We've been asked for a tracked bomb disposal robot by several police and army teams. They want to send it up to a suspect package and keep everybody well back. We'd build about 30 a year. It's a middling-price product for this trade: cost matters, but not ahead of getting the job done. It has to drive into ordinary buildings, so think of doorways 800 mm wide and 2,000 mm high and stairs up to 35 degrees, carrying its load. I want at least 2.5 km/h on the flat and about an hour's driving on its own power. Keep it under 400 kg so the teams' van lifts cope. It will work in rain and mud and get washed down.

The arm must reach at least 2.3 m from its lowest pivot, hold 30 kg at full reach, and lift 50 kg close in. It should grip things up to 180 mm wide and work to either side without the vehicle turning. It must not be able to tip itself over while working on a 10 degree slope. The operator only has pictures to go by, so he needs to see ahead, behind, and what the hand is doing.

It also carries the teams' existing disposal barrel beside the hand: about 660 mm long, 3 kg, with a 36 mm round clamping seat. That is fired over a two-core line, 4 mm thick and 150 m long, which pays out behind and mustn't get under the tracks. Nothing electrical on the robot may be able to reach that firing circuit. How you make it and who you buy from is up to you.

## Design

**What the stairs and the long reach ask**

I carry two masses. The design figure is 310 kg, but adding up the parts gives nearer 356 kg. Traction uses the heavy figure and stability the light one.

- Stairs: (356 + 30) kg × 9.81 × sin 35° / 2 = 1,090 N per track. On the sprocket's 85.8 mm pitch radius that is 93 N m.
- Full reach: 30 kg × 9.81 × 2.593 m = 763 N m at the shoulder. The arm's own weight brings it to an estimated 1,585 N m.
- Tipping over the bow: arm and load weigh about 87 kg, and the shoulder stands 570 mm behind the front wheel. That leaves 1,585 − 853 × 0.57 = 1,100 N m. The other 253 kg, centred about 600 mm behind that wheel, hold 1,490 N m.

A 10 degree slope takes more than half of that margin, so it shapes the layout.

**Choices that keep it upright**

| Question | Chosen | Alternative, and why it loses |
|---|---|---|
| Track nose | Front wheel on an arm that lifts 45° | A fixed raised nose moves the tipping line back 200 mm: 990 N m against 1,270, so it falls at full reach |
| Weight on stairs | Turret and arm shift on four links, 346 mm forward | Ballast sliding 500 mm would need about 90 kg for the same effect |
| Reach | Upper boom telescopes 500 mm | A fixed boom carries the wrist about 290 mm ahead of the tracks in the driving pose |
| Shoulder and elbow | Pairs of linear actuators | A rotary reducer at the shoulder needs 5.4 times the wrist unit's rating |
| Battery | Two 12 V 75 Ah lead-acid, 49 kg, low in the hull | A lithium pack of about 15 kg takes 160 N m off the holding moment, about what the slope leaves in hand |

**Tracks with a movable nose**

Each side has six road wheels at 200 mm pitch, a raised idler and a 14-tooth sprocket. A bought rubber track, 100 mm wide, runs round them. A 10 kN actuator turns the nose arm. As the nose lifts, the idler slides out on two rods to take up slack. A lockable gas spring holds it; free, the spring could be pushed back by the belt in reverse.

The nose arm is 15 mm plate of 450 HB steel because the actuator pushes well outside it. A 3 g bump is estimated to bend it to 370 MPa, and to 490 at the pivot's collar.

**An arm that turns and folds**

The turret rides on a 295 mm crossed roller ring. The upright boom is two 10 mm cheeks joined by 4 mm webs and closed into two boxes, since an open channel would twist when the turret slews. The upper boom is an 80 mm square tube in a 100 mm one. Its acetal pads are still 327 mm apart at full stroke, so the 30 kg puts 294 × 1.46 / 0.327 = 1.3 kN on the rear pads.

The wrist swings 240°, too far for a linear actuator, so it has a frameless motor and a strain wave reducer. Parallelogram fingers keep the jaws parallel out to 200 mm. The two driven ones are 8 mm plate of 450 HB steel: the force that holds 50 kg on wet pads bends them to an estimated 310 MPa, too near the 355 that S355 bears. The jaw motor is geared for that force, so the jaws take 18 s over their whole stroke.

| Axis | Needs | Has |
|---|---|---|
| Track, each | 93 N m on stairs; about 98 turning on the spot | 100 N m, 140 peak |
| Nose arm | 14.6 kN held in a 3 g bump (estimate) | 10 kN driving, 18 kN holding |
| Balance links | 133 kg × 9.81 × 0.346 m = 450 N m | 2 × 10 kN × 72 mm = 1,440 N m |
| Turret | 380 N m on 10° (estimate) | 60 N m × 120/17 = 424 N m before losses |
| Shoulder | 1,585 N m, and 70 to speed up | 2 × 10 kN × 85 mm = 1,700 N m |
| Elbow | 805 N m (estimate) | 2 × 10 kN × 43 mm = 860 N m |
| Telescope | 0.7 kN lifting upright, plus pad drag | 1.5 kN |
| Wrist tilt | 277 N m (estimate) | 294 N m |
| Wrist roll | 30 kg held 100 mm off axis = 29 N m | 30 N m |
| Jaws | 50 kg = 490 N | 1,035 N per pad × 2 × 0.3 friction = 620 N wet |
| Camera tilt | about 1 N m | 3 N m |

Self-locking screws and worms, or spring brakes, hold every loaded axis when power goes. The shoulder and elbow brakes hold 12 kN per actuator, because a proof load of 1.25 times the 30 kg asks more than the drives give. At the shoulder it makes 1,585 + 763 / 4 = 1,776 N m, and the brakes hold 2 × 12 kN × 85 mm = 2,040. At the elbow it makes 805 + 294 × 1.73 / 4 = 932 N m, and they hold 2 × 12 kN × 43 mm = 1,032.

**Made thirty at a time**

No piece repays a mould or a die, so nearly all shapes come from plate, tube and bar.

| Pieces | Material | Process and what it asks |
|---|---|---|
| Hull shell, lids, sheet covers, rear box | 5052-H32 | Laser, brake, weld; generous bend radii |
| Wheel beams, turret, upright boom | 6061-T6 | Laser or mill, weld; bearing bores cut afterwards |
| Boom tubes | 6061-T6 | Sawn stock, drilled |
| Road wheels | PA6 | Turned, on knurled aluminium hubs |
| Nose arms | 450 HB steel | Laser, mill, weld with preheat |
| Driven gripper fingers | 450 HB steel | Laser; pivot holes reamed with carbide |
| Balance links, gripper cheeks | S355 | Sawn, or laser cut and reamed |
| Steel shafts and pivot pins | 42CrMo4, bought heat treated | Turned |
| Slew gear, sprocket hubs | C45 | Turned; hobbed or broached |
| Rear rack | S235 tube | Sawn, welded |
| Wrist and gripper bodies | 6061-T6 | Milled or turned |

Motors, actuators, reducer, bearings, tracks, batteries, cameras and radio are bought.

**Two electrical systems that never meet**

One 24 V supply and one data bus serve everything but the firing line. A single four-channel driver board is repeated in the hull, turret, boom, wrist and rear box. The stop button drops the main contactor and also a line that disables every driver and applies the brakes.

The firing line has its own reel, key switch and screened lead, and touches no board. The key switch shorts it when off. In the turret's slip ring it runs between earthed guard rings, and a plug beside the barrel breaks it by hand. A hinged tube carries the line about 800 mm behind the rack and swings up at the foot of stairs.

Most arm cables pass up through the upright boom's lower box and then run outside, with loops at elbow and wrist. The wrist roll has a slip ring. Three pan-and-tilt cameras, one driving camera and one at the hand give the pictures.

**Building and getting back in**

1. Weld the frames, cut their bores and paint.
2. Fit the boards, then the batteries; pin in the balance links, fit the drives and close the lids.
3. Build the turret on its platform and pin it to the links.
4. Fit wheels, tensioners and tracks. The endless track goes on with the nose raised and the idler strapped back.
5. Add the rear equipment, upright boom, telescope, wrist and hand, then dress the cables.

The fuse box is reached from outside. The batteries come out only with the platform forward, so its actuators have hand-crank sockets for a dead robot.

**Check against the brief**

| Target | Verdict |
|---|---|
| 800 mm doorway | Met with the rear cameras facing fore or aft: 719 mm over the wheel screws. Both turned outward and tilted down would make about 830 mm, so the controller turns them fore or aft before the tracks start, and holds them there while the tracks run |
| 2,000 mm doorway | Met with the arm upright and platform aft: about 1,875 mm. Platform forward adds 200, so the arm must then be lowered |
| 35° stairs with load | To be tested: 93 of 100 N m before track friction, with 140 at peak; grip and balance too |
| 2.5 km/h | Met: 90 rpm × 539 mm = 2.9 km/h |
| An hour's driving | To be tested; 1.8 kWh nominal |
| Under 400 kg | Met on both estimates; to be weighed |
| 2.3 m reach | Met: 2.6 m |
| 30 kg at full reach | Not shown yet, and over the bow only, nose down and platform near aft: the joints have only 2 to 7 % in hand on estimated loads. The arm must be weighed and its moments reworked, then a load test must prove it |
| 50 kg close in | Met with the hand hanging and the telescope in: the shoulder takes at most 820 + 50 × 9.81 × 1.345 = 1,480 of its 1,700 N m. Held level, the load asks 50 × 9.81 × 0.769 = 377 N m of the wrist, which has 294, so the controller must bar that pose. Wet pads are enough: at a friction of about 0.3 they hold 1,035 × 2 × 0.3 = 620 N. A 5 N m jaw motor would hold only 410 N, so it has 7.5 N m; pad friction to be tested |
| 180 mm grip | Met: 200 mm |
| Work to either side | Met in swing, ±175°; reach and load are cut to 700 N m, against 1,585 for 30 kg at full reach. The teams must still say whether that serves them |
| No tipping on 10° | Missed if the controller fails, for nothing else stops the arm. It needs a separate limiter with its own sensors that disables the drivers, except while the operator draws the arm in. How it senses load, tilt and the positions of arm, platform and nose, and how it lets only that one movement through, has still to be worked out. The controller's own limits are to be tested |
| Pictures ahead, behind, at the hand | Met in number: driving and top cameras ahead, two behind, one at the hand; fields of view and radio range to be tested |
| Barrel on its 36 mm seat | Met in size: two clamps bored 36 mm. Recoil isn't shown: the teams must give its force, and clamps, arm and wrist be worked out for it |
| Firing circuit apart | Met in layout against contact; insulation to be tested. Pick-up from the radio isn't shown: the reel's unscreened line comes within about 100 mm of the whip aerial. It must be worked out for the teams' igniters, and the line screened or the aerial moved if it is too high |
| Line clear of tracks | Missed in reverse: the reel only pays out, so beyond about a metre the tracks can reach the line. It needs a motor rewind, insulated from the line, that takes in the whole 150 m as fast as the tracks reverse. Its drive, the laying of the turns and a driver channel have still to be worked out, as the rear cameras take all four in the rear box; to be tested in reverse |
| Rain, mud, washing | To be tested |
| 30 a year | Met by the processes chosen |
| Middling price | Not costed; needs suppliers' quotes and shop hours before release |

The main open point is width. On level ground about 10 kg at full reach abeam would overturn the robot at its light figure, and 17 kg at its heavy one. A load pin in the shoulder and a tilt sensor let the controller stop the arm at 700 N m abeam. The empty arm at full stretch makes about 820, so sideways it must always be drawn in. Also open: tracks, shoulder and wrist roll have only 2 to 3 % in hand at their worst, wrist tilt and elbow 6 to 7 %. Any that falls short on the reworked loads needs a stronger drive. The wrist gets its whole swing only with the telescope 300 mm out.

The model that follows has neither the tipping limiter nor the line rewind. Both hold up its release.

design.py (build123d, millimetres) builds the pieces and their assembly, and ends with product, the parts list, where each made piece names the folder of its shop programs. Its other words: bodies: what moves as one, the first standing still; joins: how the copies of a body hold; joints: a tree, each at 0 in the pose drawn; stops: copies that meet at the end of a range; loops: pins that close a linkage; couples: gears, screws, belts and cables; rolls: how it runs on the floor; cables: drawn only; order: each copy with the way it comes from, and how far; show: about six seconds of the product at work; along: threaded on before the wire is fixed; yearly: how many are made in a year; spec: the ratings, loads, sizes and flows of such a product; drives: what moves each axis; tools: tool points with their payload. Part 1 of 7:

FILE: design.py
"""Tracked bomb disposal robot with a slewing turret and a telescopic boom. It faces -x; its left is -y."""
from collections import defaultdict, namedtuple
from contextlib import contextmanager
from math import acos, asin, atan2, cos, degrees, dist, pi, radians, sin, tan

from build123d import *


# ---- Standards and fits
PITCH = {3: 0.5, 4: 0.7, 5: 0.8, 6: 1, 8: 1.25, 10: 1.5, 12: 1.75, 16: 2, 20: 1.5}
GLAND, GLAND_BORE, GLAND_HEX, GLAND_THREAD_L, GLAND_H = 20, 14, 24, 8, 25  # split glands M20 x 1.5: every plug passes the tapped hole
CLEAR = {3: 3.4, 4: 4.5, 5: 5.5, 6: 6.6, 8: 9, 10: 11}
CAP_HEAD = {3: (5.5, 2.5), 4: (7, 3), 5: (8.5, 4), 6: (10, 5), 8: (13, 6), 10: (16, 8)}  # ISO 4762: diameter, key
BUTTON_HEAD = {4: (7.6, 2.5), 5: (9.5, 3), 6: (10.5, 4), 8: (14, 5), 10: (17.5, 6)}  # ISO 7380: diameter, key
SHOULDER_SCREW = {10: (8, 13, 16, 7, 5), 12: (10, 16, 18, 8, 6), 16: (12, 18, 24, 10, 8), 20: (16, 22, 30, 14, 10)}  # ISO 7379: thread, its length, head, its height, key
LOCK_NUT = {5: (8, 4.7, 6.2), 6: (10, 5.2, 7), 8: (13, 6.8, 9.2), 10: (16, 8.4, 11.4), 16: (24, 14.8, 19.6)}  # ISO 7040: across flats, hexagon, height
TAPPING_SCREW, TAPPING_HEAD, TAPPING_PILOT = (4.8, 13), (9.1, 4), 3.8  # pan head, for thin walls
WASHER = {10: (20, 10.5, 2), 16: (30, 17, 3)}  # ISO 7089: outside, bore, thickness
CIRCLIP = {16: (15.2, 1, 1.3), 20: (19, 1.2, 1.3)}  # DIN 471: groove diameter, ring, groove width
CIRCLIP_LUGS = {16: (2.2, 3.7, 3.4, 1.7, 3.3), 20: (2.6, 4, 4, 2, 3.6)}  # ring's back, lugs' height, width, holes and gap
Bearing = namedtuple("Bearing", "bore od width")
B6002, B6004, B6206 = Bearing(15, 32, 9), Bearing(20, 42, 12), Bearing(30, 62, 16)
THRUST, PAN_RING, SEAL = Bearing(10, 24, 9), Bearing(50, 66, 8), Bearing(30, 47, 7)  # 51100; four-point thin section; DIN 3760 AS
Bush = namedtuple("Bush", "bore od length flange wall")
LINK_BUSH, PLATFORM_BUSH, ROD_BUSH = Bush(16, 18, 17, 24, 1), Bush(20, 23, 16.5, 30, 1.5), Bush(20, 23, 21.5, 30, 1.5)
PIVOT_BUSH, NOSE_BUSH = Bush(25, 28, 11.5, 35, 1.5), Bush(35, 39, 16, 47, 2)
Key = namedtuple("Key", "width height length in_shaft in_hub")  # DIN 6885 A
DRIVE_KEY, SLEW_KEY, GEAR_KEY, ROLL_KEY = Key(8, 7, 45, 4, 3.3), Key(6, 6, 32, 3.5, 2.8), Key(5, 5, 12, 3, 2.3), Key(4, 4, 20, 2.5, 1.8)
Grommet = namedtuple("Grommet", "bore hole flange barb panel lip")
HANGER_GROMMET, COLUMN_GROMMET = Grommet(10, 14, 19, 15.5, 4, 2), Grommet(19, 25, 31, 27, 6, 2)
Clip = namedtuple("Clip", "reach run arc band_grams liner_grams")  # from the bundle to the screw; the rubber on the leg and round the loop
P_CLIPS = {5: Clip(11.5, 3.62, 272, 4.2, 0.6), 12: Clip(13.5, 5.93, 289, 5.9, 1.3), 15: Clip(14.5, 6.74, 293, 6.6, 1.6)}
CLIP_W, CLIP_T, CLIP_LINER, CLIP_LINER_W, CLIP_BEND, CLIP_HOLE, CLIP_GAP = 12, 0.8, 1.5, 14.4, 1.5, 5.3, 0.2
TIE, TIE_HEAD = (4.8, 1.3), (8, 5.6)
HEAVY, TRACTION_LEAD, FEED, WIRE, CORE = 10, 8, 5.5, 3, 2  # single wires of 25, 16, 6 (silicone, 60 A) and 1.5 mm2; a bundle of signal cores
TRUNK, MOTOR_LEAD, LEAD_OD = 10, 8, 4.5  # signal cores, with power cores of 2 x 4 or 3 x 2.5, 2 x 2.5 and 2 x 0.35 mm2
TOOL_LEAD, CAMERA_LEAD = 5, 6  # a screened pair in a sheath of its own; the driving camera's power and video pairs
RUN, SEAT, PRESS = 0.05, 0.01, 0.04  # off a shaft that runs; on a bearing seat; on a pressed shaft
SLIP, SNUG = 0.4, 0.2  # play of a plug in a tube or in a cut hole; of one that is glued or welded
LEAD_IN, BACKLASH = 0.5, 0.15
PIN_D, PIVOT_D = 16, 25
SIDES = {-1: "left", 1: "right"}
FORE, AFT, LEFT, RIGHT, DOWN, UP = (-1, 0, 0), (1, 0, 0), (0, -1, 0), (0, 1, 0), (0, 0, -1), (0, 0, 1)

# ---- Hull
HULL_Y, SIDE_T, SIDE_LAND = 200, 6, 7.5
HULL_IN = HULL_Y - SIDE_T
DECK_Z, DECK_T, FLOOR_Z = 378, 8, 145
DECK_TOP = DECK_Z + DECK_T
BELLY_T, BELLY_R = 5, 8
BELLY = [(-470, DECK_Z), (-470, 203), (-300, FLOOR_Z - BELLY_T / 2), (557, FLOOR_Z - BELLY_T / 2), (665, 273), (665, DECK_Z)]  # middle of the sheet
DECK_HALF = [(785, 206, 15), (675, 206, 10), (665, 234, 10), (515, 234, 10), (495, 206, 10), (-482, 206, 15)]
DECK_WINDOW = (695, 765, -145, 145, 15)
BATTERY_HATCH, BATTERY_LID = (-296, 247, -106, 106, 10), (-322, 267.5, -133, 133, 12)
HATCH_HALF = [(658, 168, 6), (470, 168, 10), (470, 106, 10), (289, 106, 10)]
LID_HALF = [(682, 184, 12), (448, 184, 12), (448, 133, 10), (268.5, 133, 12)]
LID_T, FOAM_T, FOAM_SET, RUBBER_T, RUBBER_SET, GASKET_SPACER_D = 3, 3, 2, 2, 1.7, 9  # gaskets as cut, and as the screws squeeze them
BATTERY_LID_SCREWS = [(-310, 0), (257.5, 0)] + [(x, s * 120) for s in SIDES for x in range(-290, 251, 180)]
LID_SCREWS = [(278.5, 0)] + [(x, s * y) for s in SIDES for x, y in ((286, 120), (459, 172), (590, 176), (672, 172), (672, 60))]
TOOL_GLAND, REAR_GLAND, BALANCE_GLAND, GEOMETRY_GLAND = (385, 0), (540, 0), (490, 150), (526, 150)
LID_GLANDS = [TOOL_GLAND, REAR_GLAND] + [(x, s * y) for x, y in (BALANCE_GLAND, GEOMETRY_GLAND) for s in SIDES]
WELL_Y, WELL_T, WELL_END = 130, 4, 462
WELL_SLOT = (-442, 440, 136, HULL_IN, 4)
DRAINS, DRAIN_D = [(x, s * 164) for x in (-240, 380) for s in SIDES], 12
BAY_DRAIN, WELL_GLAND = (400, 0), (-442, 240)
TOW_EYE, TOW_T, TOW_Z, TOW_HOLE = [(0, -55), (48, -40, 15), (48, 40, 15), (0, 55)], 10, 322, 22
RAIL_X, RAIL_HALF, RAIL_H, RAIL_R, RAIL_D, RAIL_WALL = -456, 170, 94, 48, 16, 2
DRIVE_CAMERA, DRIVE_CAMERA_AT, DRIVE_CAMERA_FEET = (96, 80, 82), (-378, 10), [(0, -50), (0, 50)]
ISOLATOR_AT, CHARGE_AT, VENT_AT, GAS_VENT_AT, PANEL_HOLE, CABLE_HOLE = (-390, -85), (-390, 95), (-345, 95), (-345, -104), 22.3, 14
SIDE_SCREW = (-13, 357)  # it blanks a tapped hole for accessories

# ---- Supply and boards
BATTERY, BATTERY_X, BATTERY_POSTS = (260, 170, 215), (-160, 115), [(-100, 50), (100, 50)]
BATTERY_HANDLE, BATTERY_HANDLE_D, BATTERY_SPIGOT, HOSE_D = (25, 85, -65, 35, 10), 6, (-110, 195), 6
BATTERY_POST, POST_FUSE, HANGER_AT, HANGER_W = (16, 8), (26, 58, 18), (268, 80, 366), 36
TRAY_T, TRAY, TRAY_WINDOW, STRAP, STRAP_Y, STRAP_ROD = 8, (-298, 548, -104, 104, 8), (256, 540, -86, 86, 8), (30, 208, 6), 95, 230
PLATE_T, PLATE_HALF, PLATE_SCREWS = 6, [(548, 104, 8), (224, 104, 4), (224, 87, 4), (262, 87, 4)], [(235, s * STRAP_Y) for s in SIDES]
PLATE_TOP = FLOOR_Z + TRAY_T + PLATE_T
PLATE_LIP, PLATE_WINDOW = (430, 462, 98, WELL_Y), (286, 374, 0, 82, 8)
TRACTION_DRIVER, TRACTION_DRIVER_AT = (120, 100, 40), (468, -46)
CONTACTOR, CONTACTOR_AT, RETURN_DIODE, RETURN_DIODE_AT = (50, 40, 60), (325, -82), (64, 22, 18), (325, -18)
FUSE_BOX, FUSE_BOX_AT, FUSE_WINDOW, FUSE_STUD_L = (110, 60, 42), (462, 0), (94, 32, 6), 14
FUSE_STUDS = dict(zip(("main", "battery", "drive rail", "arm", "rear", "hull", "charge", "aux"), [(x, s * 8) for x in range(-39, 40, 26) for s in SIDES]))
POWER_BOARD_AT, HULL_BOARD_AT = (330, 55), (470, 55)
LUG_T, LUG_REACH = 4, 8  # feet of the bought electrical units
BOARD, BOARD_R, BOARD_T, STANDOFF_H = (120, 76), 5, 1.6, 6
INLET, OUTLET, MOTOR_PLUGS, AXIS_PLUGS = (-38, 8), (38, 8), [(x, -31) for x in (-39, -13, 13, 39)], [(x, 34) for x in (-41, -25, -9, 7)]
BUS_IN, BUS_ON, CAMERA_PLUGS, HALL_PLUG = (24, 32), (39, 32), [(33, 21), (46, 21)], (-29, 20)
CONTROL_PLUG, VIDEO_PLUG, XT60_POLES = (6, 32), (36, 20), 7.2
BOARD_HOLES = [(x * 55, y * 33) for x in SIDES for y in SIDES]
JUNCTION, JUNCTION_WALL, JUNCTION_FLOOR, JUNCTION_PORTS = (150, 90, 72), 4, 6, [(-17, 31), (0, 58), (17, 31)]
JUNCTION_LID_SCREWS = [(x * 68, y * 38) for x in SIDES for y in SIDES]
JUNCTION_FEET = [(-35, -32), (35, 32)]

# ---- Running gear
TRACK_Y, TRACK_W, TRACK_LAND = 295, 100, 50  # the wheels roll on the land between the two rows of teeth
TOOTH_H, BELT_T, CLEAT_H, TRACK_PITCH, TRACK_TEETH = 7, 12, 13, 38.5, 78
TRACK_TOOTH, TRACK_CLEAT = (7.5, 4), (14, 8)  # half widths at root and tip
WHEEL_X, WHEEL_Z = range(-500, 501, 200), 78
WHEEL_Y, WHEEL_L, WHEEL_D, FLANGE_D, FLANGE_T, WHEEL_RECESS, WHEEL_HUB_D, WHEEL_BORE = 235, 120, 92, 130, 8, 6, 48, 38
WHEEL_DISH = (112, 2)
BEAM_T = 15
BEAM_Y = HULL_Y + BEAM_T
BEAM_END, BEAM_TAIL_X, BEAM_TAIL_Z = 560, WELL_END + WELL_T, 220  # its tail braces the last wheel against the hull's side and the well's end
BEAM = [(-345, 36, 42), (-255, 36, 30), (-235, 48, 30), (BEAM_END, 48, 45), (BEAM_END, BEAM_TAIL_Z, 25), (BEAM_TAIL_X, BEAM_TAIL_Z, 15), (BEAM_TAIL_X, 160, 5),
        (-75, 160, 20), (-105, 299, 30), (-203, 388, 30), (-345, 252, 30)]
BEAM_WINDOW_Z, BEAM_WINDOW = 95, (86, 56, 26)
BEAM_WINDOWS, BEAM_ROUND_WINDOW = [(x, BEAM_WINDOW_Z) for x in range(-200, 201, 200)], (385, BEAM_WINDOW_Z)
BEAM_SLOTS, BEAM_SLOT_R = [((195, 0), (290, 0)), ((185, 80), (262, 80))], 24  # behind the tensioner, along and across it
AXLE_SHOULDER, AXLE_COLLAR, AXLE_FLANGE, AXLE_THREAD, AXLE_SPIGOT = 26, 40, (50, 8), (16, 26), (25, 10)
CAP_D, CAP_T = 40, 5
SPROCKET_AT, SPROCKET_TEETH, SPROCKET_Y, SPROCKET_L = (595, 300), 14, 243, 104
SPROCKET_D = round(SPROCKET_TEETH * TRACK_PITCH / pi - BELT_T, 1)
SPROCKET_BAND, SPROCKET_WAIST, SPROCKET_DISH, SPROCKET_WEB = 24, 136, 120, (45, 57)
SPROCKET_HUB, SPROCKET_HUB_D, SPROCKET_FLANGE_D, SPROCKET_BOLT_R = (37, 87), 42, 80, 31
GULLET_D, GULLET_R = 20, SPROCKET_D / 2 + 1.5
RIM_D, RIM_T, RIM_SCREW_R = 176, 4, 69
HOUSING_FLANGE, HOUSING_FLANGE_T, HOUSING_D, HOUSING_L, HOUSING_SPIGOT, HOUSING_BOLT_R = 120, 10, 76, 77, 72, 50
HOUSING_GAP = 0.5  # spigot and inner bearing end short of the gearmotor, so that the screws clamp the hull's side at any rolled thickness
DRIVE_BEARING_Y, DRIVE_SHAFT_Y, DRIVE_END_D = (HULL_IN + HOUSING_GAP, 250), 143, 25
DRIVE_KEY_Y = (168, SPROCKET_Y + sum(SPROCKET_HUB) / 2)
TRACTION_Y, TRACTION_D, TRACTION_L = 72, 110, 305
NOSE_PIVOT, NOSE_AXLE, NOSE_STUD, NOSE_RANGE = (WHEEL_X[1], WHEEL_Z), (-WHEEL_X.step, 0), (-187, 92), (0, 45)
ARM_Y, ARM_T, ARM_ROOT_R, ARM_EYE_R, STUD_D, NOSE_STUD_D, NOSE_STUD_ROOT = BEAM_Y + NOSE_BUSH.wall, 15, 46, 28, 28, 42, 34
PIVOT_CHEEK_Y = 125  # the nose axle's inner bearing hangs under the well wall
NOSE_AXLE_END = PIVOT_CHEEK_Y - NOSE_BUSH.wall - 0.8
GEOMETRY_Y, GEOMETRY_ANCHOR, UPPER_POST, POST_D, POST_ROOT, POST_END = 322, (425, 192), (440, 335), 50, 126, 296
POST_BELLY, POST_BELLY_Y, POST_BORE = 60, (165, 235), (25, 60)  # where it passes the hull's side; a blind bore lightens its inner end
SCRAPER_T, SCRAPER_TIP, SCRAPER_SCREWS, SCRAPER_PEG = 6, (494, 184), [(424, 267), (446, 267)], (20, 56)
CARRIER_WINDOW = [(52, -2, 10), (54, 20, 10)]
PIN_SCREW_L, GEOMETRY_PIN, POST_PIN_L, STUD_PIN_L = 60, 20, 100, 80
POST_SEAT, STUD_SEAT = (GEOMETRY_Y + 20 - length for length in (POST_PIN_L, STUD_PIN_L))
IDLER_AT, STRUT_ANGLE, IDLER_RANGE = (-407, 397), 45, (-8, 105)  # the tensioner's sizes run from the idler down the strut, and across it
ROD_D, ROD_Y, ROD_ACROSS, ROD_END = 20, 264, 20, 366
CROSSHEAD, CROSSHEAD_W = (72, 92), 72
GUIDE, GUIDE_W, GUIDE_TOP, GUIDE_R = (160, 255), 94, 281, 10
GUIDE_SCREWS = [(t, s * 39) for t in (175, 240) for s in SIDES]
ROD_CLIP = GUIDE[1] + ROD_BUSH.wall + IDLER_RANGE[1]
SPRING_HEAD, SPRING_FOOT, SPRING_EYE_T, SPRING_TUBE, SPRING_ROD, SPACER_D, SHORT_SPACER_D = (87, 69), (349, 69), 10, (40, 16, 205), 14, 16, 24
SPRING_Y, SPRING_SHUT, SPRING_STROKE, SPRING_PISTON, SPRING_RELEASE = (BEAM_Y + GUIDE_TOP) / 2, 254, 120, 65, (208, 240)
STRUT_T, STRUT_R, STRUT_W, STRUT_H, STRUT_ACROSS, STRUT_ALONG, STRUT_SCREWS = 3, 3, 64, 58, 123, (67, 290), (175, 260)
STRUT = [(s * (STRUT_W - STRUT_T) / 2, y) for s, y in ((-1, STRUT_H), (-1, STRUT_T / 2), (1, STRUT_T / 2), (1, STRUT_H))]
GUARD_T = 3

# ---- Linear actuators: eye to eye drawn in, stroke, rod, tube and its end, eyes' width, gearbox from and to, motor's offset, diameter and end, eyes' bore
Actuator = namedtuple("Actuator", "shut stroke rod tube tube_end eye gear_from gear_to offset motor motor_end pin")
GEOMETRY_ACTUATOR = Actuator(780, 150, 32, 52, 575, 39.6, 32, 175, 74, 54, 232, GEOMETRY_PIN)
ARM_ACTUATOR = Actuator(375, 200, 25, 38, 325, 28, 20, 63, 45, 46, 155, PIN_D)
GEARBOX_SEAM, GEARBOX_LID, GEARBOX_SCREWS, SEAM_W = 24, 10, [(x, s * 22) for x in (-36, 22) for s in SIDES], 1.5  # the geometry actuator's neck and end lid

# ---- Balance linkage
LINK_L, LINK_ANGLE, BALANCE_RANGE = 400, 30, (0, 60)
LINK_Y, LINK_TUBE, LINK_WALL, LINK_BOSS_D, LINK_EYE_L, LINK_COPE = 167, (40, 30), 3, 44, 41.4, 12  # the eyes' length is over their bushes
LINK_TAB, TAB_T, BALANCE_ANCHOR = (190, -42), 6, (418, 245)
TURRET_X, PLATFORM_Z, PLATFORM, PLATFORM_PINS = 70, 400, (320, 292, 30), (-130, 130)
PLATFORM_HOLES, PLATFORM_HOLE_D = [(u * x, v * y) for x, y in ((32, 121), (82, 114), (132, 42), (40, 40)) for u in SIDES for v in SIDES], 40
PLATFORM_PIN_Z = PLATFORM_Z + PLATFORM[2] / 2
LINK_FEET = [(TURRET_X + x - LINK_L * cos(radians(LINK_ANGLE)), PLATFORM_PIN_Z - LINK_L * sin(radians(LINK_ANGLE))) for x in PLATFORM_PINS]
WELL_PINS = [*LINK_FEET, BALANCE_ANCHOR]
WELL_BOSS_D, WELL_BOSS_L, PLATFORM_SEAT, CABLE_WAY = 40, 30, 38, (24, 14)
WAY_COVER, WAY_COVER_SCREWS = (-PLATFORM[0] / 2, 24, -24, 24, 6), [(x, s * 18) for x in (-152, -66) for s in SIDES]
LINK_TIES, PLATFORM_CLIPS, PLATFORM_CLIP_AT = (120, 210, 300), {-1: 5, 1: 12}, (80, PLATFORM_Z + 22)

# ---- Turret
RING, RING_Z, RING_RACE, RING_INNER_R, RING_OUTER_R, RING_SCREWS, RING_SINK = Bearing(160, 295, 35), 462, 227.5, 92, 135, 12, 10.8
SLEW_MODULE, SLEW_TEETH, PINION_TEETH, SLEW_Z, SLEW_FACE, SLEW_HUB, SLEW_BORE, PINION_BORE = 2.5, 120, 17, 440, 18, 204, 150, 20
PINION_R, PINION_ANGLE, PINION_FACE, TURRET_RANGE = SLEW_MODULE * (SLEW_TEETH + PINION_TEETH) / 2, 225, 20, (-175, 175)
PINION_HUB_D, PINION_L, SLEW_COLLAR, SLEW_RECESS = 32, 38, 26, 165
SLEW_NECK, SLEW_BOLT_R, SLEW_BOX_D, SLEW_BOX_H = 40, 33, 80, 60
SLIP_RING, SLIP_RING_STUB, SLIP_RING_BOLT_R, SLIP_RING_SLEEVE = (45, 60), 24, 30, 32
TURRET_D, TURRET_T, TURRET_RIM_T = 424, 25, 10
TURRET_BOSS_R, TURRET_LOBE_R, TURRET_REGISTER, TURRET_RELIEF = 153, 28, 3, (242, 5)
SPOT_FACE_D, SPOT_FACE_DEPTH = 22, WASHER[10][2]  # seats for the washers of the ring's through bolts; the rear two are cut through the horn's bead
TURRET_Z = RING_Z + RING.width - TURRET_REGISTER
TURRET_TOP = TURRET_Z + TURRET_T
SKIRT_R, SKIRT_T, SKIRT_H = 203, 3, 69
SLEW_GUARD_T, SLEW_GUARD_SCREW_R, SLEW_WEB_R, SLEW_WEB_HOLE, SLEW_WEB_HOLES, SLEW_HUB_HOLE = 2, 130, 121, 32, 20, 13
TURRET_CHEEK = [(-65, TURRET_TOP), (110, TURRET_TOP), (102, 770, 30), (0, 838, 25), (-54, 762, 40)]
TURRET_CHEEK_Y, TURRET_CHEEK_T, TURRET_BOX_Y = 76, 15, 149
TURRET_SCREW_R, TURRET_SCREW_ANGLES = 196, (247.5, 292.5, 337.5)  # they blank tapped holes for accessories
HORN_FOOT, HORN_T, HORN_R, CRANK_R, CRANK_ANGLE, LOAD_PIN_HEAD = (35, 150), 43.6, 22, 122, 55, (20, 9)
HORN_WINDOW, HORN_SET_ANGLE = [(8, -62, 13), (16, -128, 26)], 30
HORN_BEAD = 14  # leg of the fillet weld round its foot

# ---- Upright boom, from the shoulder
SHOULDER_Z, COLUMN_L, COLUMN_W, COLUMN_IN, CHEEK_T, SHOULDER_RANGE = 600, 880, 100, 64, 10, (-15, 95)
COLUMN_OUT = COLUMN_IN + CHEEK_T
WEB_T, WEB_X, FRONT_WEB = 4, 41, (60, 760)
REAR_WEB_X, REAR_WEB_L, REAR_WEB_Z, BULKHEAD_INSET, BULKHEAD_PITCH = 11, 210, (60, 550), 10, 38  # two closed boxes, below and above the actuators' motors
BULKHEAD_HOLES = [((REAR_WEB_X - WEB_X) / 2, k * BULKHEAD_PITCH) for k in (-1, 0, 1)]
SHOULDER_ANCHOR, SHOULDER_ACTUATOR_Y, ANCHOR_BOSS_D = (33, 491), 36, 30
ANCHOR_BOSS_L = COLUMN_IN - SHOULDER_ACTUATOR_Y - ARM_ACTUATOR.eye / 2 - 0.5
COVER_T, COVER_R, COVER_H, COVER_DEPTH, COVER_AT, COVER_LEAN = 2, 3, 160, 76, (97, 274), 7
COVER = [(x, s * (COLUMN_OUT + COVER_T / 2)) for x, s in ((-COVER_DEPTH, -1), (0, -1), (0, 1), (-COVER_DEPTH, 1))]
COVER_SCREWS, COVER_RIB, COVER_RIB_Z, COVER_RIB_SCREWS = [(-62, 25), (-62, 135)], (132, 12, 4), (45, 100), [(-58, 0), (58, 0)]
ELBOW_ANCHOR, ELBOW_ACTUATOR_Y, ELBOW_RANGE, SLEEVE_D, SLEEVE_SCREW = (-40, 790), 112, (-48, 62), 38, 6
ELBOW_EYE_IN = ELBOW_ACTUATOR_Y - ARM_ACTUATOR.eye / 2 - 0.2

# ---- Telescopic boom, from the point of its axis above the elbow
BOOM_ANGLE, BOOM_RISE, OUTER, INNER, TUBE_WALL = 8, 65, 100, 80, 4
OUTER_ENDS, INNER_ENDS, TELESCOPE_STROKE = (-296, 623), (-366, 590), 500
BOOM_LUG_T, TAIL_PIN = 12, (465, -110)
PAD, PAD_T, PAD_SPIGOT, PAD_FRONT, PAD_REAR, WIPER_T = (50, 79, 4), 5.7, 20, -265, 562, 5
NUT_BLOCK_T, NUT_D, NUT_L, NUT_FLANGE, NUT_FLANGE_T, NUT_BOLT_R, LEAD_D, LEAD = 20, 32, 34, 58, 10, 23, 20, 4  # Tr20 x 4
CASE, CASE_T, CASE_FLOOR, CASE_PILOT, CASE_LID_T = (-189, 67, -67, 67, 45), 42, 10, 12, 3
CASE_ROOM = (-180, 58, -51, 51, 40)
CASE_BOLTS = [(x, s * 58.5) for x in (-20, 20) for s in SIDES]
CASE_SCREWS = [(-140, s * 58.5) for s in SIDES]
GEAR_MODULE, GEAR_TEETH, GEAR_FACE, GEAR_HUB_D, GEAR_HUB_L, IDLER_PIN = 1.5, 40, 12, 24, 4, (12, 20)
GEAR_STEP = GEAR_MODULE * GEAR_TEETH
TELESCOPE_MOTOR, TELESCOPE_SPIGOT, TELESCOPE_BOLT_R = (88, 303), 40, 32
BOOM_BOX_X, CLEAT, CLEAT_X, CLEAT_SCREWS, CLEAT_PITCH = 166, (120, 84, 28), -50, [(0, -32), (0, 32)], 15
SHELF_T, TOP_CAMERA_AT = 10, (-300, -125)

# ---- Wrist
WRIST_X, WRIST_R, TONGUE_END, WRIST_SWING = -460, 90, 177, 120
WRIST_HALF = (INNER - 2 * TUBE_WALL - SLIP) / 2
TONGUE_SCREWS, TONGUE_WINDOW = [(x, s * 22) for x in (112, 157) for s in SIDES], (98, 169, -20, 20, 10)
WAVE_OD, WAVE_FLANGE_T, WAVE_BODY, WAVE_DEPTH, WAVE_RISE, WAVE_OUTPUT, WAVE_SHAFT, WAVE_BORE = 175, 14, 140, 40, 30, 118, 55, 46  # strain wave unit, size 40
WAVE_INPUT, WAVE_INPUT_END, WAVE_BOLT_R, WAVE_OUTPUT_R, WAVE_INPUT_R, WAVE_SCREWS, WAVE_RATIO = 64, 48, 79, 44, 27.5, 12, 160
STATOR_D, STATOR_BORE, STACK, STACK_AT, WINDING, HALL_BOARD, ROTOR_BORE, CARRIER_END = 115, 87, 25, 48.5, 6.5, 2.5, 72, 69  # from the reducer's seat
MOTOR_COVER_D, MOTOR_COVER_L, MOTOR_COVER_T, MOTOR_LEAD_AT, MOTOR_LEAD_HOLE = 150, 20, 8, (0, 48), 18
MOTOR_COVER_PILOT, MOTOR_COVER_SINK = 3, 8
BRAKE_D, BRAKE_L, BRAKE_FLANGE, BRAKE_DISC, BRAKE_BOLT_R, BRAKE_BORE, BRAKE_HUB = 87, 42.3, 6, (62, 6), 36, 14, (24, 18)
BRAKE_AT = 2 * WRIST_HALF + MOTOR_COVER_L
BRAKE_KEY_AT = BRAKE_AT + BRAKE_FLANGE + BRAKE_HUB[1] / 2
WRIST_CAP_D, WRIST_CAP_L, WRIST_CAP_WALL, WRIST_CAP_BOLT_R = 118, 58, 5, 68
ENCODER_AT, ENCODER_RING = BRAKE_AT + BRAKE_L + 2, (26, 6)

# ---- Forward section, from the wrist's axis as it hangs
WRIST_PLATE_T, FORE_TUBE, FORE_WALL, FORE_ENDS = 12, 60, 3, (-399, -122)
OUTPUT_Y = -WRIST_HALF - WAVE_RISE
TOOL_X, TOOL_Y, TOOL_Z = -20, OUTPUT_Y + FORE_TUBE / 2, -421
WRIST_BOX_AT, WRIST_BOX_GLANDS, WRIST_PLATE_WINDOW = (57, -202), [(-36, 14), (-36, -22)], (38, 76, -236, -130, 12)
WRIST_CLIP, WRIST_CLIP_AT, WRIST_CLIP_ANGLE, SAFETY_BREAK, SAFETY_BREAK_AT = 15, (-36, -90), 45, (40, 26, 24), (-28, -190)  # behind the breech
POD, POD_WALL, POD_X, POD_ENDS, PLUG_T, BUNG_T = (60, 80), 4, 46, (-567, -283), 6, 5
POD_CLAMP, POD_CLAMP_T, POD_CLAMP_L, POD_CLAMP_Z, POD_CLAMP_HOLE = 40, 4, 30, (-302, -348), 26
POD_CAMERA_Z, POD_HOOD, POD_HOOD_L = -494, (50, 60, 2), 33
BARREL_AT, BARREL_D, BARREL_CLAMP_Z, BARREL_CLAMP_T, BARREL_SCREW_Y = (77, -196), 36, (-365, -305), 15, 25  # 187 from the roll axis: the open jaws sweep 153, the muzzle begins at 159
BARREL_CLAMP_HALF, BARREL_CAP_T, BRACKET_FOOT, BREECH_TOP, BARREL_COLLAR_Z = 32, 25, (48, 8), -128, -528
# roll and gripper: z runs from the spindle's flange toward the finger tips
ROLL_HOUSING, ROLL_BEARING_Z, SPINDLE_END, ROLL_SCREWS, ROLL_SHAFT = (-86, -22, -16), (-74, -28), -78, [(s * 12, -45) for s in SIDES], 12
ROLL_PLATE_T, ROLL_MOTOR, ROLL_BOSS, ROLL_BOLT_R, ROLL_CORNER, ROLL_RING_R = 6, (52, 170), 22, 16, 22, 25.5
WRIST_RING, JAW_LEAD_AT, JAW_LEAD_HOLE = (59, 38, 11), (0, 16.5), 6  # the gripper's slip ring
GRIP_D, GRIP_FLANGE_T, GRIP_BOLT_R, GRIP_BORE, GRIP_END, GRIP_FLAT, GRIP_FLAT_FROM = 60, 8, 25.75, 43, 177, 19, 142
JAW_MOTOR, JAW_MOTOR_Z, JAW_BOSS, JAW_BOLT_R, THRUST_Z, JAW_SCREW_END, JAW_THREAD = (42, 117), 137, 25, 16, 162, 241, 10
JAW_SET_Z = (146, 154)
MOTOR_SHAFT, MOTOR_FLAT, MOTOR_SHAFT_L = 8, 3, 22  # small gearmotors: the flat lies 3 from the axis
JAW_CHEEK_T, JAW_CHEEK_SCREWS = 6, [(s * 18, z) for s in SIDES for z in (151, 169)]
FINGER_PIVOT, FINGER_PIN, FINGER_T, FINGER_L, FINGER_R, JAW_NUT = (26, 212), (10, 50), 8, 104, 10, (22, 21)
FINGER_SHUT, FINGER_SWING, JAW_LINK_STEP, JAW_LINK_R, JAW_PIN_L, GRIP_ROLL = -3, 70, 24, 8, 40, -50  # each jaw rides on a parallelogram; they open to 200
JAW_TRAVEL = round(2 * FINGER_PIVOT[0] * tan(radians(FINGER_SWING / 2)), 1)
JAW_NUT_Z = FINGER_PIVOT[1] - JAW_TRAVEL / 2
JAW, JAW_TIP, JAW_T, JAW_PAD_T = (52, 36), 58, 6, 3

# ---- Pan-and-tilt camera heads
BASE_D, BASE_T, BASE_HUB, BASE_H, BASE_RECESS, BASE_BOLT_R, BASE_SET_Z = 86, 6, 55, 26, (38, 3), 35, 13
HEAD, HEAD_WALL, HEAD_Y, HEAD_ENDS, HEAD_TOP_T, HEAD_GLAND_Z = (80, 100), 4, -7, (29, 139), 3, 56
HEAD_FLOOR, HEAD_FLOOR_LIP, HEAD_SCREW_Z = (18, 31, 39), 11, 34.5  # underside, motor's seat, top
PAN_MOTOR, PAN_BOSS, PAN_BOLT_R, PAN_RANGE = (36, 90), 20, 14, (-178, 178)
TILT_Z, TILT_LIMITS, TILT_BOX, TILT_SCREWS = 111, (-50, 60), (58, 40, 33), [(x, s * 15) for x in (-35, 13) for s in SIDES]
HUB_D, HUB_L, HUB_SCREWS, TRUNNION = 30, 11.5, [(0, -10), (0, 10)], (10, 15.5)
SADDLE_T, SADDLE_R, SADDLE_HALF, SADDLE_TOP, SADDLE_ENDS, SADDLE_EAR = 3, 4, 62, 57, (-60, 70), 22
SADDLE = [(s * (SADDLE_HALF + SADDLE_T / 2), y) for s, y in ((1, -SADDLE_EAR), (1, SADDLE_TOP - SADDLE_T / 2), (-1, SADDLE_TOP - SADDLE_T / 2), (-1, -SADDLE_EAR))]
HOOD, HOOD_WALL, HOOD_ENDS, HOOD_MITRE, HOOD_ACROSS, BEZEL_AT, LENS_D, WINDOW = 70, 3, (-70, 112), 20, 27, 69, 44, (50, 3)
HOOD_SEAM, HOOP_HALF, HOOP_H, HOOP_R, HOOP_D, HOOP_AT = BEZEL_AT + PLUG_T / 2, 47, 48, 12, 6, -12
CAMERA_BLOCK, CAMERA_LENS, CAMERA_AT, UNIT_SCREWS = (50, 58, 90), (HOOD / 2 - HOOD_WALL, 18), 5, (-25, 25)
LAMP, LAMP_LENS, LAMP_ACROSS, LAMP_AT = (52, 52, 100), (26, 3), -36, -8
REAR_PAN, REAR_TILT, TOP_TILT = {-1: -20, 1: -10}, 15, 58

# ---- Rear equipment
PEDESTAL_X, PEDESTAL_Y, PEDESTAL_W, PEDESTAL_DEPTH, PEDESTAL_H, PEDESTAL_T, PEDESTAL_R = 590, 188, 110, 102, 213, 3, 4
PEDESTAL = [(s * (PEDESTAL_W - PEDESTAL_T) / 2, y) for s, y in ((-1, PEDESTAL_DEPTH), (-1, PEDESTAL_T / 2), (1, PEDESTAL_T / 2), (1, PEDESTAL_DEPTH))]
PEDESTAL_KNEE, PEDESTAL_TOE, PEDESTAL_PLATE_T, PEDESTAL_PAN = 103, 38, 6, 50
PEDESTAL_FRAME_T, PEDESTAL_WINDOW, PEDESTAL_COVER_SCREWS = 5, (72, 80, 8), [(x * 44, y * 36) for x in SIDES for y in SIDES]
PEDESTAL_SCREWS = [(s * 66, y) for s in SIDES for y in (10, 32)]
RACK_TUBE, RACK_WALL, RACK_X, RACK_HALF, RACK_POST_Y, RACK_LEAN, RACK_TOP_Z = (40, 25), 2, 800, 258, 243, 9, 702
RACK_Z = DECK_TOP + RACK_TUBE[1]
RACK_FOOT_X, RACK_FOOT_Y, RACK_BOLT_X, RACK_SLEEVE_D = 690, 180, (710, 762), 14
SHELF_SCREWS, BAR_SCREW_Y = [(RACK_X + 10, y) for y in (-62, -38)], 28
HANDLE_Y, HANDLE_HALF, HANDLE_H, HANDLE_R, HANDLE_D, LANYARDS = -115, 52, 56, 20, 10, [(-22, DECK_TOP, 295), (-158, 330, 262)]
STAY_X, STAY_Z, SPEAKER, SPEAKER_X = 660, 592, (46, 130), 738
SHELF_HALF, REAR_SHELF_T = [(820, 225, 10), (672, 225, 10), (672, 182, 6), (562, 182, 10)], 5
SHELF_TOP, SHELF_WINDOW = RACK_Z + REAR_SHELF_T, (110, 100, 15)
MAST_Y, MAST_SOCKET, MAST_WALL, LOWER_MAST, UPPER_MAST, MAST_COLLAR, MAST_HEAD = 222, (38, 88), 2, (28, 258), (22, 130, 424), (40, 36), (95, 118, 20)
BOOM_SOCKET, OUTRIGGER, OUTRIGGER_WALL, OUTRIGGER_RISE, OUTRIGGER_EYES = (25, 295), (20, 120, 797), 2.5, 2, (278, 783)  # from the rack's back
OUTRIGGER_BOLTS, HINGE_AT, HINGE_TAIL, HINGE_GAP, HINGE_T, HINGE_REST = (134, 162), 30, 12, 26, 6, (58, 82)
HINGE_CHEEK = [(0, -10), (24, -23, 8), (88, -23, 5), (88, 12, 8), (20, 14, 8), (0, 10)]
REEL_AT, REEL_D, REEL_LINE_D, REEL_CORE, REEL_H, REEL_FLANGE, REEL_SEAT, SPINDLE_D, SPINDLE_L = (725, -120), 194, 182, 80, 152, 7, 14, 20, 169
REEL_RING, REEL_RING_SCREWS = (64, 36.2, 13.5), [(-24, 0), (24, 0)]  # the reel's slip ring
LINE_GUIDE_AT, GUIDE_ROD_D, LINE_EYE, LINE_EYE_Z, LINE_HOLE, LINE_HOLE_AT, BRIDGE_T = (810, 0), 12, (44, 26), 484, 13, 19, 4
BOX, BOX_AT, BOX_T, BOX_R, BOX_RIM_T, MOUNT = (205, 190, 157), (672.5, 85), 3, 4, 8, (20, 20, 6)
BOX_SHELL = [(s * (BOX[0] - BOX_T) / 2, y) for s, y in ((-1, BOX[2]), (-1, BOX_T / 2), (1, BOX_T / 2), (1, BOX[2]))]
BOX_MOUNTS = [(x * 76, y * 70) for x in SIDES for y in SIDES]
BOX_MOUTH, BOX_LID_SCREWS = (189, 172, 24), [(x * 93, y * 85) for x in SIDES for y in SIDES]
BOX_BOARDS, RADIO, RADIO_AT = [(-10, -45), (-10, 45)], (90, 36, 70), (74, 0)
BOX_GLANDS, WHIP_AT, STOP_AT, KEY_AT = [(-62, y) for y in (-8, 26, 60)] + [(60, 56), (10, -56)], (-62, -42), (45, 110), (-2, 110)


# ---- Sketch helpers
def polar(r, angle):
    return r * cos(radians(angle)), r * sin(radians(angle))


def ring(r, count, start=0, about=(0, 0)):
    """Spots on a bolt circle."""
    return moved([polar(r, start + k * 360 / count) for k in range(count)], about)


def moved(spots, by):
    return [(x + by[0], y + by[1]) for x, y in spots]


def level(spots, z):
    return [(x, y, z) for x, y in spots]


def both(half):
    """A whole outline from its +y half."""
    return half + [(x, -y, r) for x, y, r in reversed(half)]


def chain(spans):
    """A face from points and three-point arcs, joined by straight lines."""
    edges = []
    for span, after in zip(spans, spans[1:] + spans[:1]):
        if len(span) == 3:
            edges.append(Edge.make_three_point_arc(*span))
        if (Vector(span[-1]) - Vector(after[0])).length > 1e-6:
            edges.append(Edge.make_line(span[-1], after[0]))
    face = Face(Wire(edges))
    return face if face.normal_at().Z > 0 else -face


def outline(corners):
    """A polygon through corners (x, y) or (x, y, radius)."""
    spans = []
    for before, corner, after in zip(corners[-1:] + corners[:-1], corners, corners[1:] + corners[:1]):
        at = Vector(corner[:2])
        if len(corner) == 2:
            spans.append([at])
            continue
        a, b = (Vector(before[:2]) - at).normalized(), (Vector(after[:2]) - at).normalized()
        half, r = acos(a.dot(b)) / 2, corner[2]
        spans.append([at + a * (r / tan(half)), at + (a + b).normalized() * (r / sin(half) - r), at + b * (r / tan(half))])
    return chain(spans)


def panel(x0, x1, y0, y1, r=0):
    return outline([(x, y, r) if r else (x, y) for x, y in ((x0, y0), (x1, y0), (x1, y1), (x0, y1))])


def oblong(length, width, r=0, at=(0, 0)):
    return panel(at[0] - length / 2, at[0] + length / 2, at[1] - width / 2, at[1] + width / 2, r)


def disc(d, at=(0, 0)):
    return Face(Wire.make_circle(d / 2, Plane((*at, 0))))


def hexagon(across):
    return outline(ring(across / 2 / cos(pi / 6), 6))


def wraps(circles):
    """For a taut band anticlockwise round circles (x, y, r): the angles at which it meets and leaves each. A negative r lies outside it."""
    normals = [atan2(b[1] - a[1], b[0] - a[0]) - acos((a[2] - b[2]) / dist(a[:2], b[:2])) for a, b in zip(circles, circles[1:] + circles[:1])]
    return [(a, a + (b - a) % (2 * pi) - 2 * pi * (c[2] < 0)) for a, b, c in zip(normals[-1:] + normals[:-1], normals, circles)]


def lobes(*circles):
    """The outline of that band."""
    return chain([[(x + r * cos(a), y + r * sin(a)) for a in ((a0, (a0 + a1) / 2, a1) if r else (0,))] for (x, y, r), (a0, a1) in zip(circles, wraps(circles))])


def beside(line, by):
    """A polyline shifted to its left."""
    ways = [(Vector(b) - Vector(a)).normalized() for a, b in zip(line, line[1:])]
    lefts = [Vector(-w.Y, w.X) for w in ways]
    return [tuple(Vector(p) + (a + b) * (by / (1 + a.dot(b))))[:2] for p, a, b in zip(line, lefts[:1] + lefts, lefts + lefts[-1:])]


def bent(line, r):
    return [line[0], *((*p, r) for p in line[1:-1]), line[-1]]


def folded(line, t, r):
    """The edge of a sheet of thickness t whose middle follows the line, bending left at the inside radius r."""
    return outline(bent(beside(line, -t / 2), r + t) + bent(beside(line, t / 2), r)[::-1])


def box_section(w, h, wall):
    return Face(oblong(w, h, wall).outer_wire(), [oblong(w - 2 * wall, h - 2 * wall).outer_wire()])


def tube_section(d, wall):
    return Face(Wire.make_circle(d / 2), [Wire.make_circle(d / 2 - wall)])


def steps(start, outside, inside=0, edge=LEAD_IN):
    """The half section of a turned piece, from z = start through steps (diameter, to z); inside is such a list or one bore. Proud corners are chamfered."""
    inside = inside if isinstance(inside, list) else [(inside, outside[-1][1])]
    run = lambda rows: [(d / 2, z) for (d, to), z0 in zip(rows, [start] + [row[1] for row in rows]) for z in (z0, to)]
    points, corners = [Vector(p) for p in run(outside) + run(inside)[::-1]], []
    for before, at, after in zip(points[-1:] + points[:-1], points, points[1:] + points[:1]):
        a, b = before - at, after - at
        proud = edge and at.X > 0 and b.cross(a).Z > 0 and min(a.length, b.length) > 2.2 * edge
        corners += [at + a.normalized() * edge, at + b.normalized() * edge] if proud else [at]
    return Plane.XZ * outline([(p.X, p.Y) for p in corners])


def gear_outline(module, teeth):
    """Involute teeth at 20 degrees, one of them on +x."""
    pitch = module * teeth / 2
    base, tip, root = pitch * cos(radians(20)), pitch + module, pitch - 1.25 * module
    involute = lambda r: tan(acos(min(base / r, 1))) - acos(min(base / r, 1))
    half = lambda r: degrees((pi * module / 2 - BACKLASH) / (2 * pitch) + involute(pitch) - involute(r))
    flank, spans = (max(base, root), (max(base, root) + tip) / 2, tip), []
    for k in range(teeth):
        rise, fall = ([polar(r, k * 360 / teeth + s * half(r)) for r in (root, *flank)] for s in (-1, 1))
        spans += [rise[:1], rise[1:], fall[:0:-1], fall[:1]]
    return chain(spans)


def aim(at, way=UP, x=None):
    """A place at a point, with its z along way."""
    return Location(Plane(at, x_dir=x or (RIGHT if abs(Vector(way).X) > 0.9 else AFT), z_dir=way))


def lift(z):
    return Pos(0, 0, z)


# ---- Features. A spot (x, y) is a hole down through a plate of that depth; (x, y, z) is the mouth of a hole along way.
HoleCall = namedtuple("HoleCall", "kind d at way depth blind")
HOLE_TABLE = []  # the hole table of the piece being built


def cut(face, depth, place=Location()):
    extrude(place * face, depth, mode=Mode.SUBTRACT)


def holes(kind, d, spots, depth, way, blind, section):
    mouths = [(*p, depth)[:3] for p in spots]
    HOLE_TABLE.extend(HoleCall(kind, d, p, tuple(way), depth, blind) for p in mouths)
    tool = Solid.revolve(Plane.XZ * outline([(0, 0), *section, (0, section[-1][1])]), 360, Axis.Z)
    add([aim(p, way) * tool for p in mouths], mode=Mode.SUBTRACT)


def drill(d, spots, depth, way=DOWN, blind=False):
    holes("drill", d, spots, depth, way, blind, [(d / 2, 0), (d / 2, depth)])


def tap(m, spots, depth, way=DOWN, blind=False):
    core = round(m - PITCH[m] + 0.01, 1) / 2
    holes("tap", m, spots, depth, way, blind, [(m / 2, 0), (m / 2, depth)] + [(core, depth), (core, depth + 2 * PITCH[m])] * blind)


def ream(d, spots, depth, way=DOWN, blind=False):
    """An H7 hole with a lead-in at each mouth."""
    r, c = d / 2, LEAD_IN
    holes("ream", d, spots, depth, way, blind, [(r + c, 0), (r, c)] + ([(r, depth)] if blind else [(r, depth - c), (r + c, depth)]))


def pin_seat(mouths, sunk, thread, way=DOWN, blind=True, d=PIN_D):
    """A seat for a shoulder screw: its shoulder is sunk in a reamed hole, so that the thread takes no bending."""
    tap(SHOULDER_SCREW[d][0], mouths, sunk + thread, way, blind)
    ream(d, mouths, sunk, way, blind=True)


def key_outline(key):
    return lobes(*[(s * (key.length - key.width) / 2, 0, key.width / 2) for s in SIDES])


def key_place(key, shaft, z):
    return aim((shaft / 2 - key.in_shaft, 0, z), AFT, UP)


def keyway(key, bore):
    return panel(0, bore / 2 + key.in_hub, -key.width / 2, key.width / 2)


def on_strut(along, across):
    return tuple(Vector(IDLER_AT) + Vector(along, across).rotate(Axis.Z, -STRUT_ANGLE))[:2]


def rack_x(z):
    """The middle of the rack's leaning posts at that height."""
    return RACK_X + (z - RACK_Z) * tan(radians(RACK_LEAN))


def feet(size):
    return [(s * (size[0] / 2 + LUG_REACH), 0) for s in SIDES]


CRANK_PIN = moved([polar(CRANK_R, CRANK_ANGLE)], (0, SHOULDER_Z))[0]
PINION_AT = polar(PINION_R, PINION_ANGLE)
RING_INNER, RING_OUTER = ring(RING_INNER_R, RING_SCREWS, 15), ring(RING_OUTER_R, RING_SCREWS, 15)
RING_NUTTED = [(x, y) for x, y in RING_OUTER if abs(y) < TURRET_CHEEK_Y]  # through bolts fore and aft, where the arm pulls hardest
RING_TAPPED = [p for p in RING_OUTER if p not in RING_NUTTED]
TURRET_SCREWS = [polar(TURRET_SCREW_R, angle) for angle in TURRET_SCREW_ANGLES]
RIM_SCREWS = ring(RIM_SCREW_R, SPROCKET_TEETH // 2, 180 / SPROCKET_TEETH)
HOUSING_BOLTS, BASE_BOLTS, BRAKE_BOLTS, SPROCKET_BOLTS = ring(HOUSING_BOLT_R, 4, 45), ring(BASE_BOLT_R, 3, 60), ring(BRAKE_BOLT_R, 3, 30), ring(SPROCKET_BOLT_R, 6, 30)
COVER_PLACE = Pos(COVER_AT[0], 0, COVER_AT[1]) * Rot(0, -COVER_LEAN, 0)
ROLL_CORNERS = [(x * ROLL_CORNER, y * ROLL_CORNER) for x in SIDES for y in SIDES]
RACK_BOLTS = [(x, s * RACK_FOOT_Y) for x in RACK_BOLT_X for s in SIDES]
STRAP_SCREWS = [(x, s * STRAP_Y) for x in BATTERY_X for s in SIDES]
HULL_UNITS = {"Traction driver": (TRACTION_DRIVER, TRACTION_DRIVER_AT), "Contactor": (CONTACTOR, CONTACTOR_AT), "Return diode": (RETURN_DIODE, RETURN_DIODE_AT)}
FUSE_FEET = [(0, s * (FUSE_BOX[1] / 2 + LUG_REACH)) for s in SIDES]
RADIO_FEET = moved([(y, x) for x, y in feet(RADIO)], RADIO_AT)
SAFETY_BREAK_FEET = moved([(y, x) for x, y in feet(SAFETY_BREAK)], SAFETY_BREAK_AT)
FACES = [Vector(w) for w in (LEFT, RIGHT, DOWN, UP)]  # of a boom's tube


# ---- Hull: side plates lie in their own x, y as the robot's x, z
def make_hull_side():
    with BuildPart() as side:
        extrude(outline(bent(beside(BELLY, -SIDE_LAND), 18)), SIDE_T)
        drill(HOUSING_SPIGOT + SLIP, [SPROCKET_AT], SIDE_T)
        drill(CLEAR[8], moved(HOUSING_BOLTS, SPROCKET_AT), SIDE_T)
        ream(PIN_D, WELL_PINS, SIDE_T)  # in line with the well bosses, after welding
        tap(6, [SIDE_SCREW], SIDE_T)
        drill(POST_BELLY + SLIP, [GEOMETRY_ANCHOR], SIDE_T)
    return side.part


def make_belly():
    with BuildPart() as belly:
        extrude(folded(BELLY, BELLY_T, BELLY_R), HULL_IN, both=True)
        drill(DRAIN_D, [(x, FLOOR_Z, y) for x, y in DRAINS], BELLY_T, LEFT)
        tap(GLAND, [(BAY_DRAIN[0], FLOOR_Z - BELLY_T, BAY_DRAIN[1])], BELLY_T, RIGHT)
    return belly.part


def make_well_wall():
    with BuildPart() as wall:
        extrude(outline(bent(beside(BELLY, BELLY_T / 2)[:3] + [(WELL_END + 2 * WELL_T, FLOOR_Z)], BELLY_R) + [(WELL_END + 2 * WELL_T, DECK_Z)]), WELL_T)
        drill(WELL_BOSS_D + SLIP, WELL_PINS, WELL_T)
        drill(POST_D + SLIP, [GEOMETRY_ANCHOR], WELL_T)
        tap(GLAND, [WELL_GLAND], WELL_T)
    return wall.part


def make_well_end():
    with BuildPart() as end:
        extrude(oblong(HULL_IN - WELL_Y - WELL_T, DECK_Z - FLOOR_Z), WELL_T)
    return end.part


def make_well_boss():
    sunk = PLATFORM[1] / 2 - HULL_Y + PIN_SCREW_L
    with BuildPart() as boss:
        revolve(steps(-WELL_BOSS_L, [(WELL_BOSS_D, 0)]))
        pin_seat([(0, 0, 0)], sunk, WELL_BOSS_L - sunk, blind=False)
    return boss.part

def make_deck():
    x0, x1, y0, y1, r = WELL_SLOT
    with BuildPart() as deck:
        extrude(outline(both(DECK_HALF)), DECK_T)
        for opening in (panel(*BATTERY_HATCH), outline(both(HATCH_HALF)), panel(*WELL_SLOT), panel(x0, x1, -y1, -y0, r), panel(*DECK_WINDOW)):
            cut(opening, DECK_T)
        tap(5, BATTERY_LID_SCREWS + LID_SCREWS + moved(DRIVE_CAMERA_FEET, DRIVE_CAMERA_AT), DECK_T)
        tap(GLAND, [CHARGE_AT, VENT_AT, GAS_VENT_AT, DRIVE_CAMERA_AT], DECK_T)
        tap(6, [(PEDESTAL_X + x, s * (PEDESTAL_Y + y)) for x, y in PEDESTAL_SCREWS for s in SIDES], DECK_T)
        drill(CLEAR[8], RACK_BOLTS, DECK_T)
        drill(PANEL_HOLE, [ISOLATOR_AT], DECK_T)
    return deck.part


def make_cable_hanger():
    """It holds the battery's plus cable 7 below the deck's bridge."""
    half, top = HANGER_W / 2, DECK_Z - HANGER_AT[2]
    with BuildPart() as hanger:
        extrude(outline([(-half, top), (-half, -top - 2, 10), (half, -top - 2, 10), (half, top)]), HANGER_GROMMET.panel)
        drill(HANGER_GROMMET.hole, [(0, 0)], HANGER_GROMMET.panel)
    return hanger.part


def make_deck_lid():
    with BuildPart() as lid:
        extrude(outline(both(LID_HALF)), LID_T)
        cut(oblong(*FUSE_WINDOW, FUSE_BOX_AT), LID_T)
        drill(CLEAR[5], LID_SCREWS + moved(FUSE_FEET, FUSE_BOX_AT), LID_T)
        drill(GLAND + SLIP, LID_GLANDS, LID_T)
    return lid.part


def make_battery_lid():
    with BuildPart() as lid:
        extrude(panel(*BATTERY_LID), LID_T)
        drill(CLEAR[5], BATTERY_LID_SCREWS, LID_T)
    return lid.part


def gasket(outside, window, screws, t=FOAM_T, hole=GASKET_SPACER_D):
    """Closed-cell foam on welded faces, with a spacer round each screw; solid rubber on milled ones."""
    with BuildPart() as seal:
        extrude(outside, t)
        cut(window, t)
        drill(hole, screws, t)
    return seal.part


def make_lid_gasket():
    return gasket(outline(both(LID_HALF)), outline(both(HATCH_HALF)), LID_SCREWS)


def make_battery_lid_gasket():
    return gasket(panel(*BATTERY_LID), panel(*BATTERY_HATCH), BATTERY_LID_SCREWS)


def make_gasket_spacer():
    with BuildPart() as spacer:
        extrude(disc(GASKET_SPACER_D), FOAM_SET)
        drill(CLEAR[5], [(0, 0)], FOAM_SET)
    return spacer.part


def make_wheel_beam():
    with BuildPart() as beam:
        extrude(outline(BEAM), BEAM_T)
        for at in BEAM_WINDOWS:
            cut(oblong(*BEAM_WINDOW, at), BEAM_T)
        cut(disc(BEAM_WINDOW[1], BEAM_ROUND_WINDOW), BEAM_T)
        for ends in BEAM_SLOTS:
            cut(lobes(*[(*on_strut(*p), BEAM_SLOT_R) for p in ends]), BEAM_T)
        drill(SHOULDER_SCREW[PIN_D][2] + 4, [LINK_FEET[1]], BEAM_T)
        ream(NOSE_BUSH.od, [NOSE_PIVOT], BEAM_T)
        ream(B6004.bore, [(x, WHEEL_Z) for x in WHEEL_X[2:]], BEAM_T)
        tap(8, [on_strut(*p) for p in (*GUIDE_SCREWS, SPRING_FOOT, *((t, STRUT_ACROSS) for t in STRUT_SCREWS))], BEAM_T)
    return beam.part


def make_pivot_cheek():
    bow, knee = (Vector(p) - Vector(NOSE_PIVOT) for p in beside(BELLY, -BELLY_T / 2)[1:3])
    with BuildPart() as cheek:
        extrude(outline([tuple((bow + knee) / 2)[:2], (-22, -38, 34), (22, -38, 34), (70, knee.Y), (knee.X, knee.Y, BELLY_R + BELLY_T)]), BEAM_T)
        ream(NOSE_BUSH.od, [(0, 0)], BEAM_T)
    return cheek.part
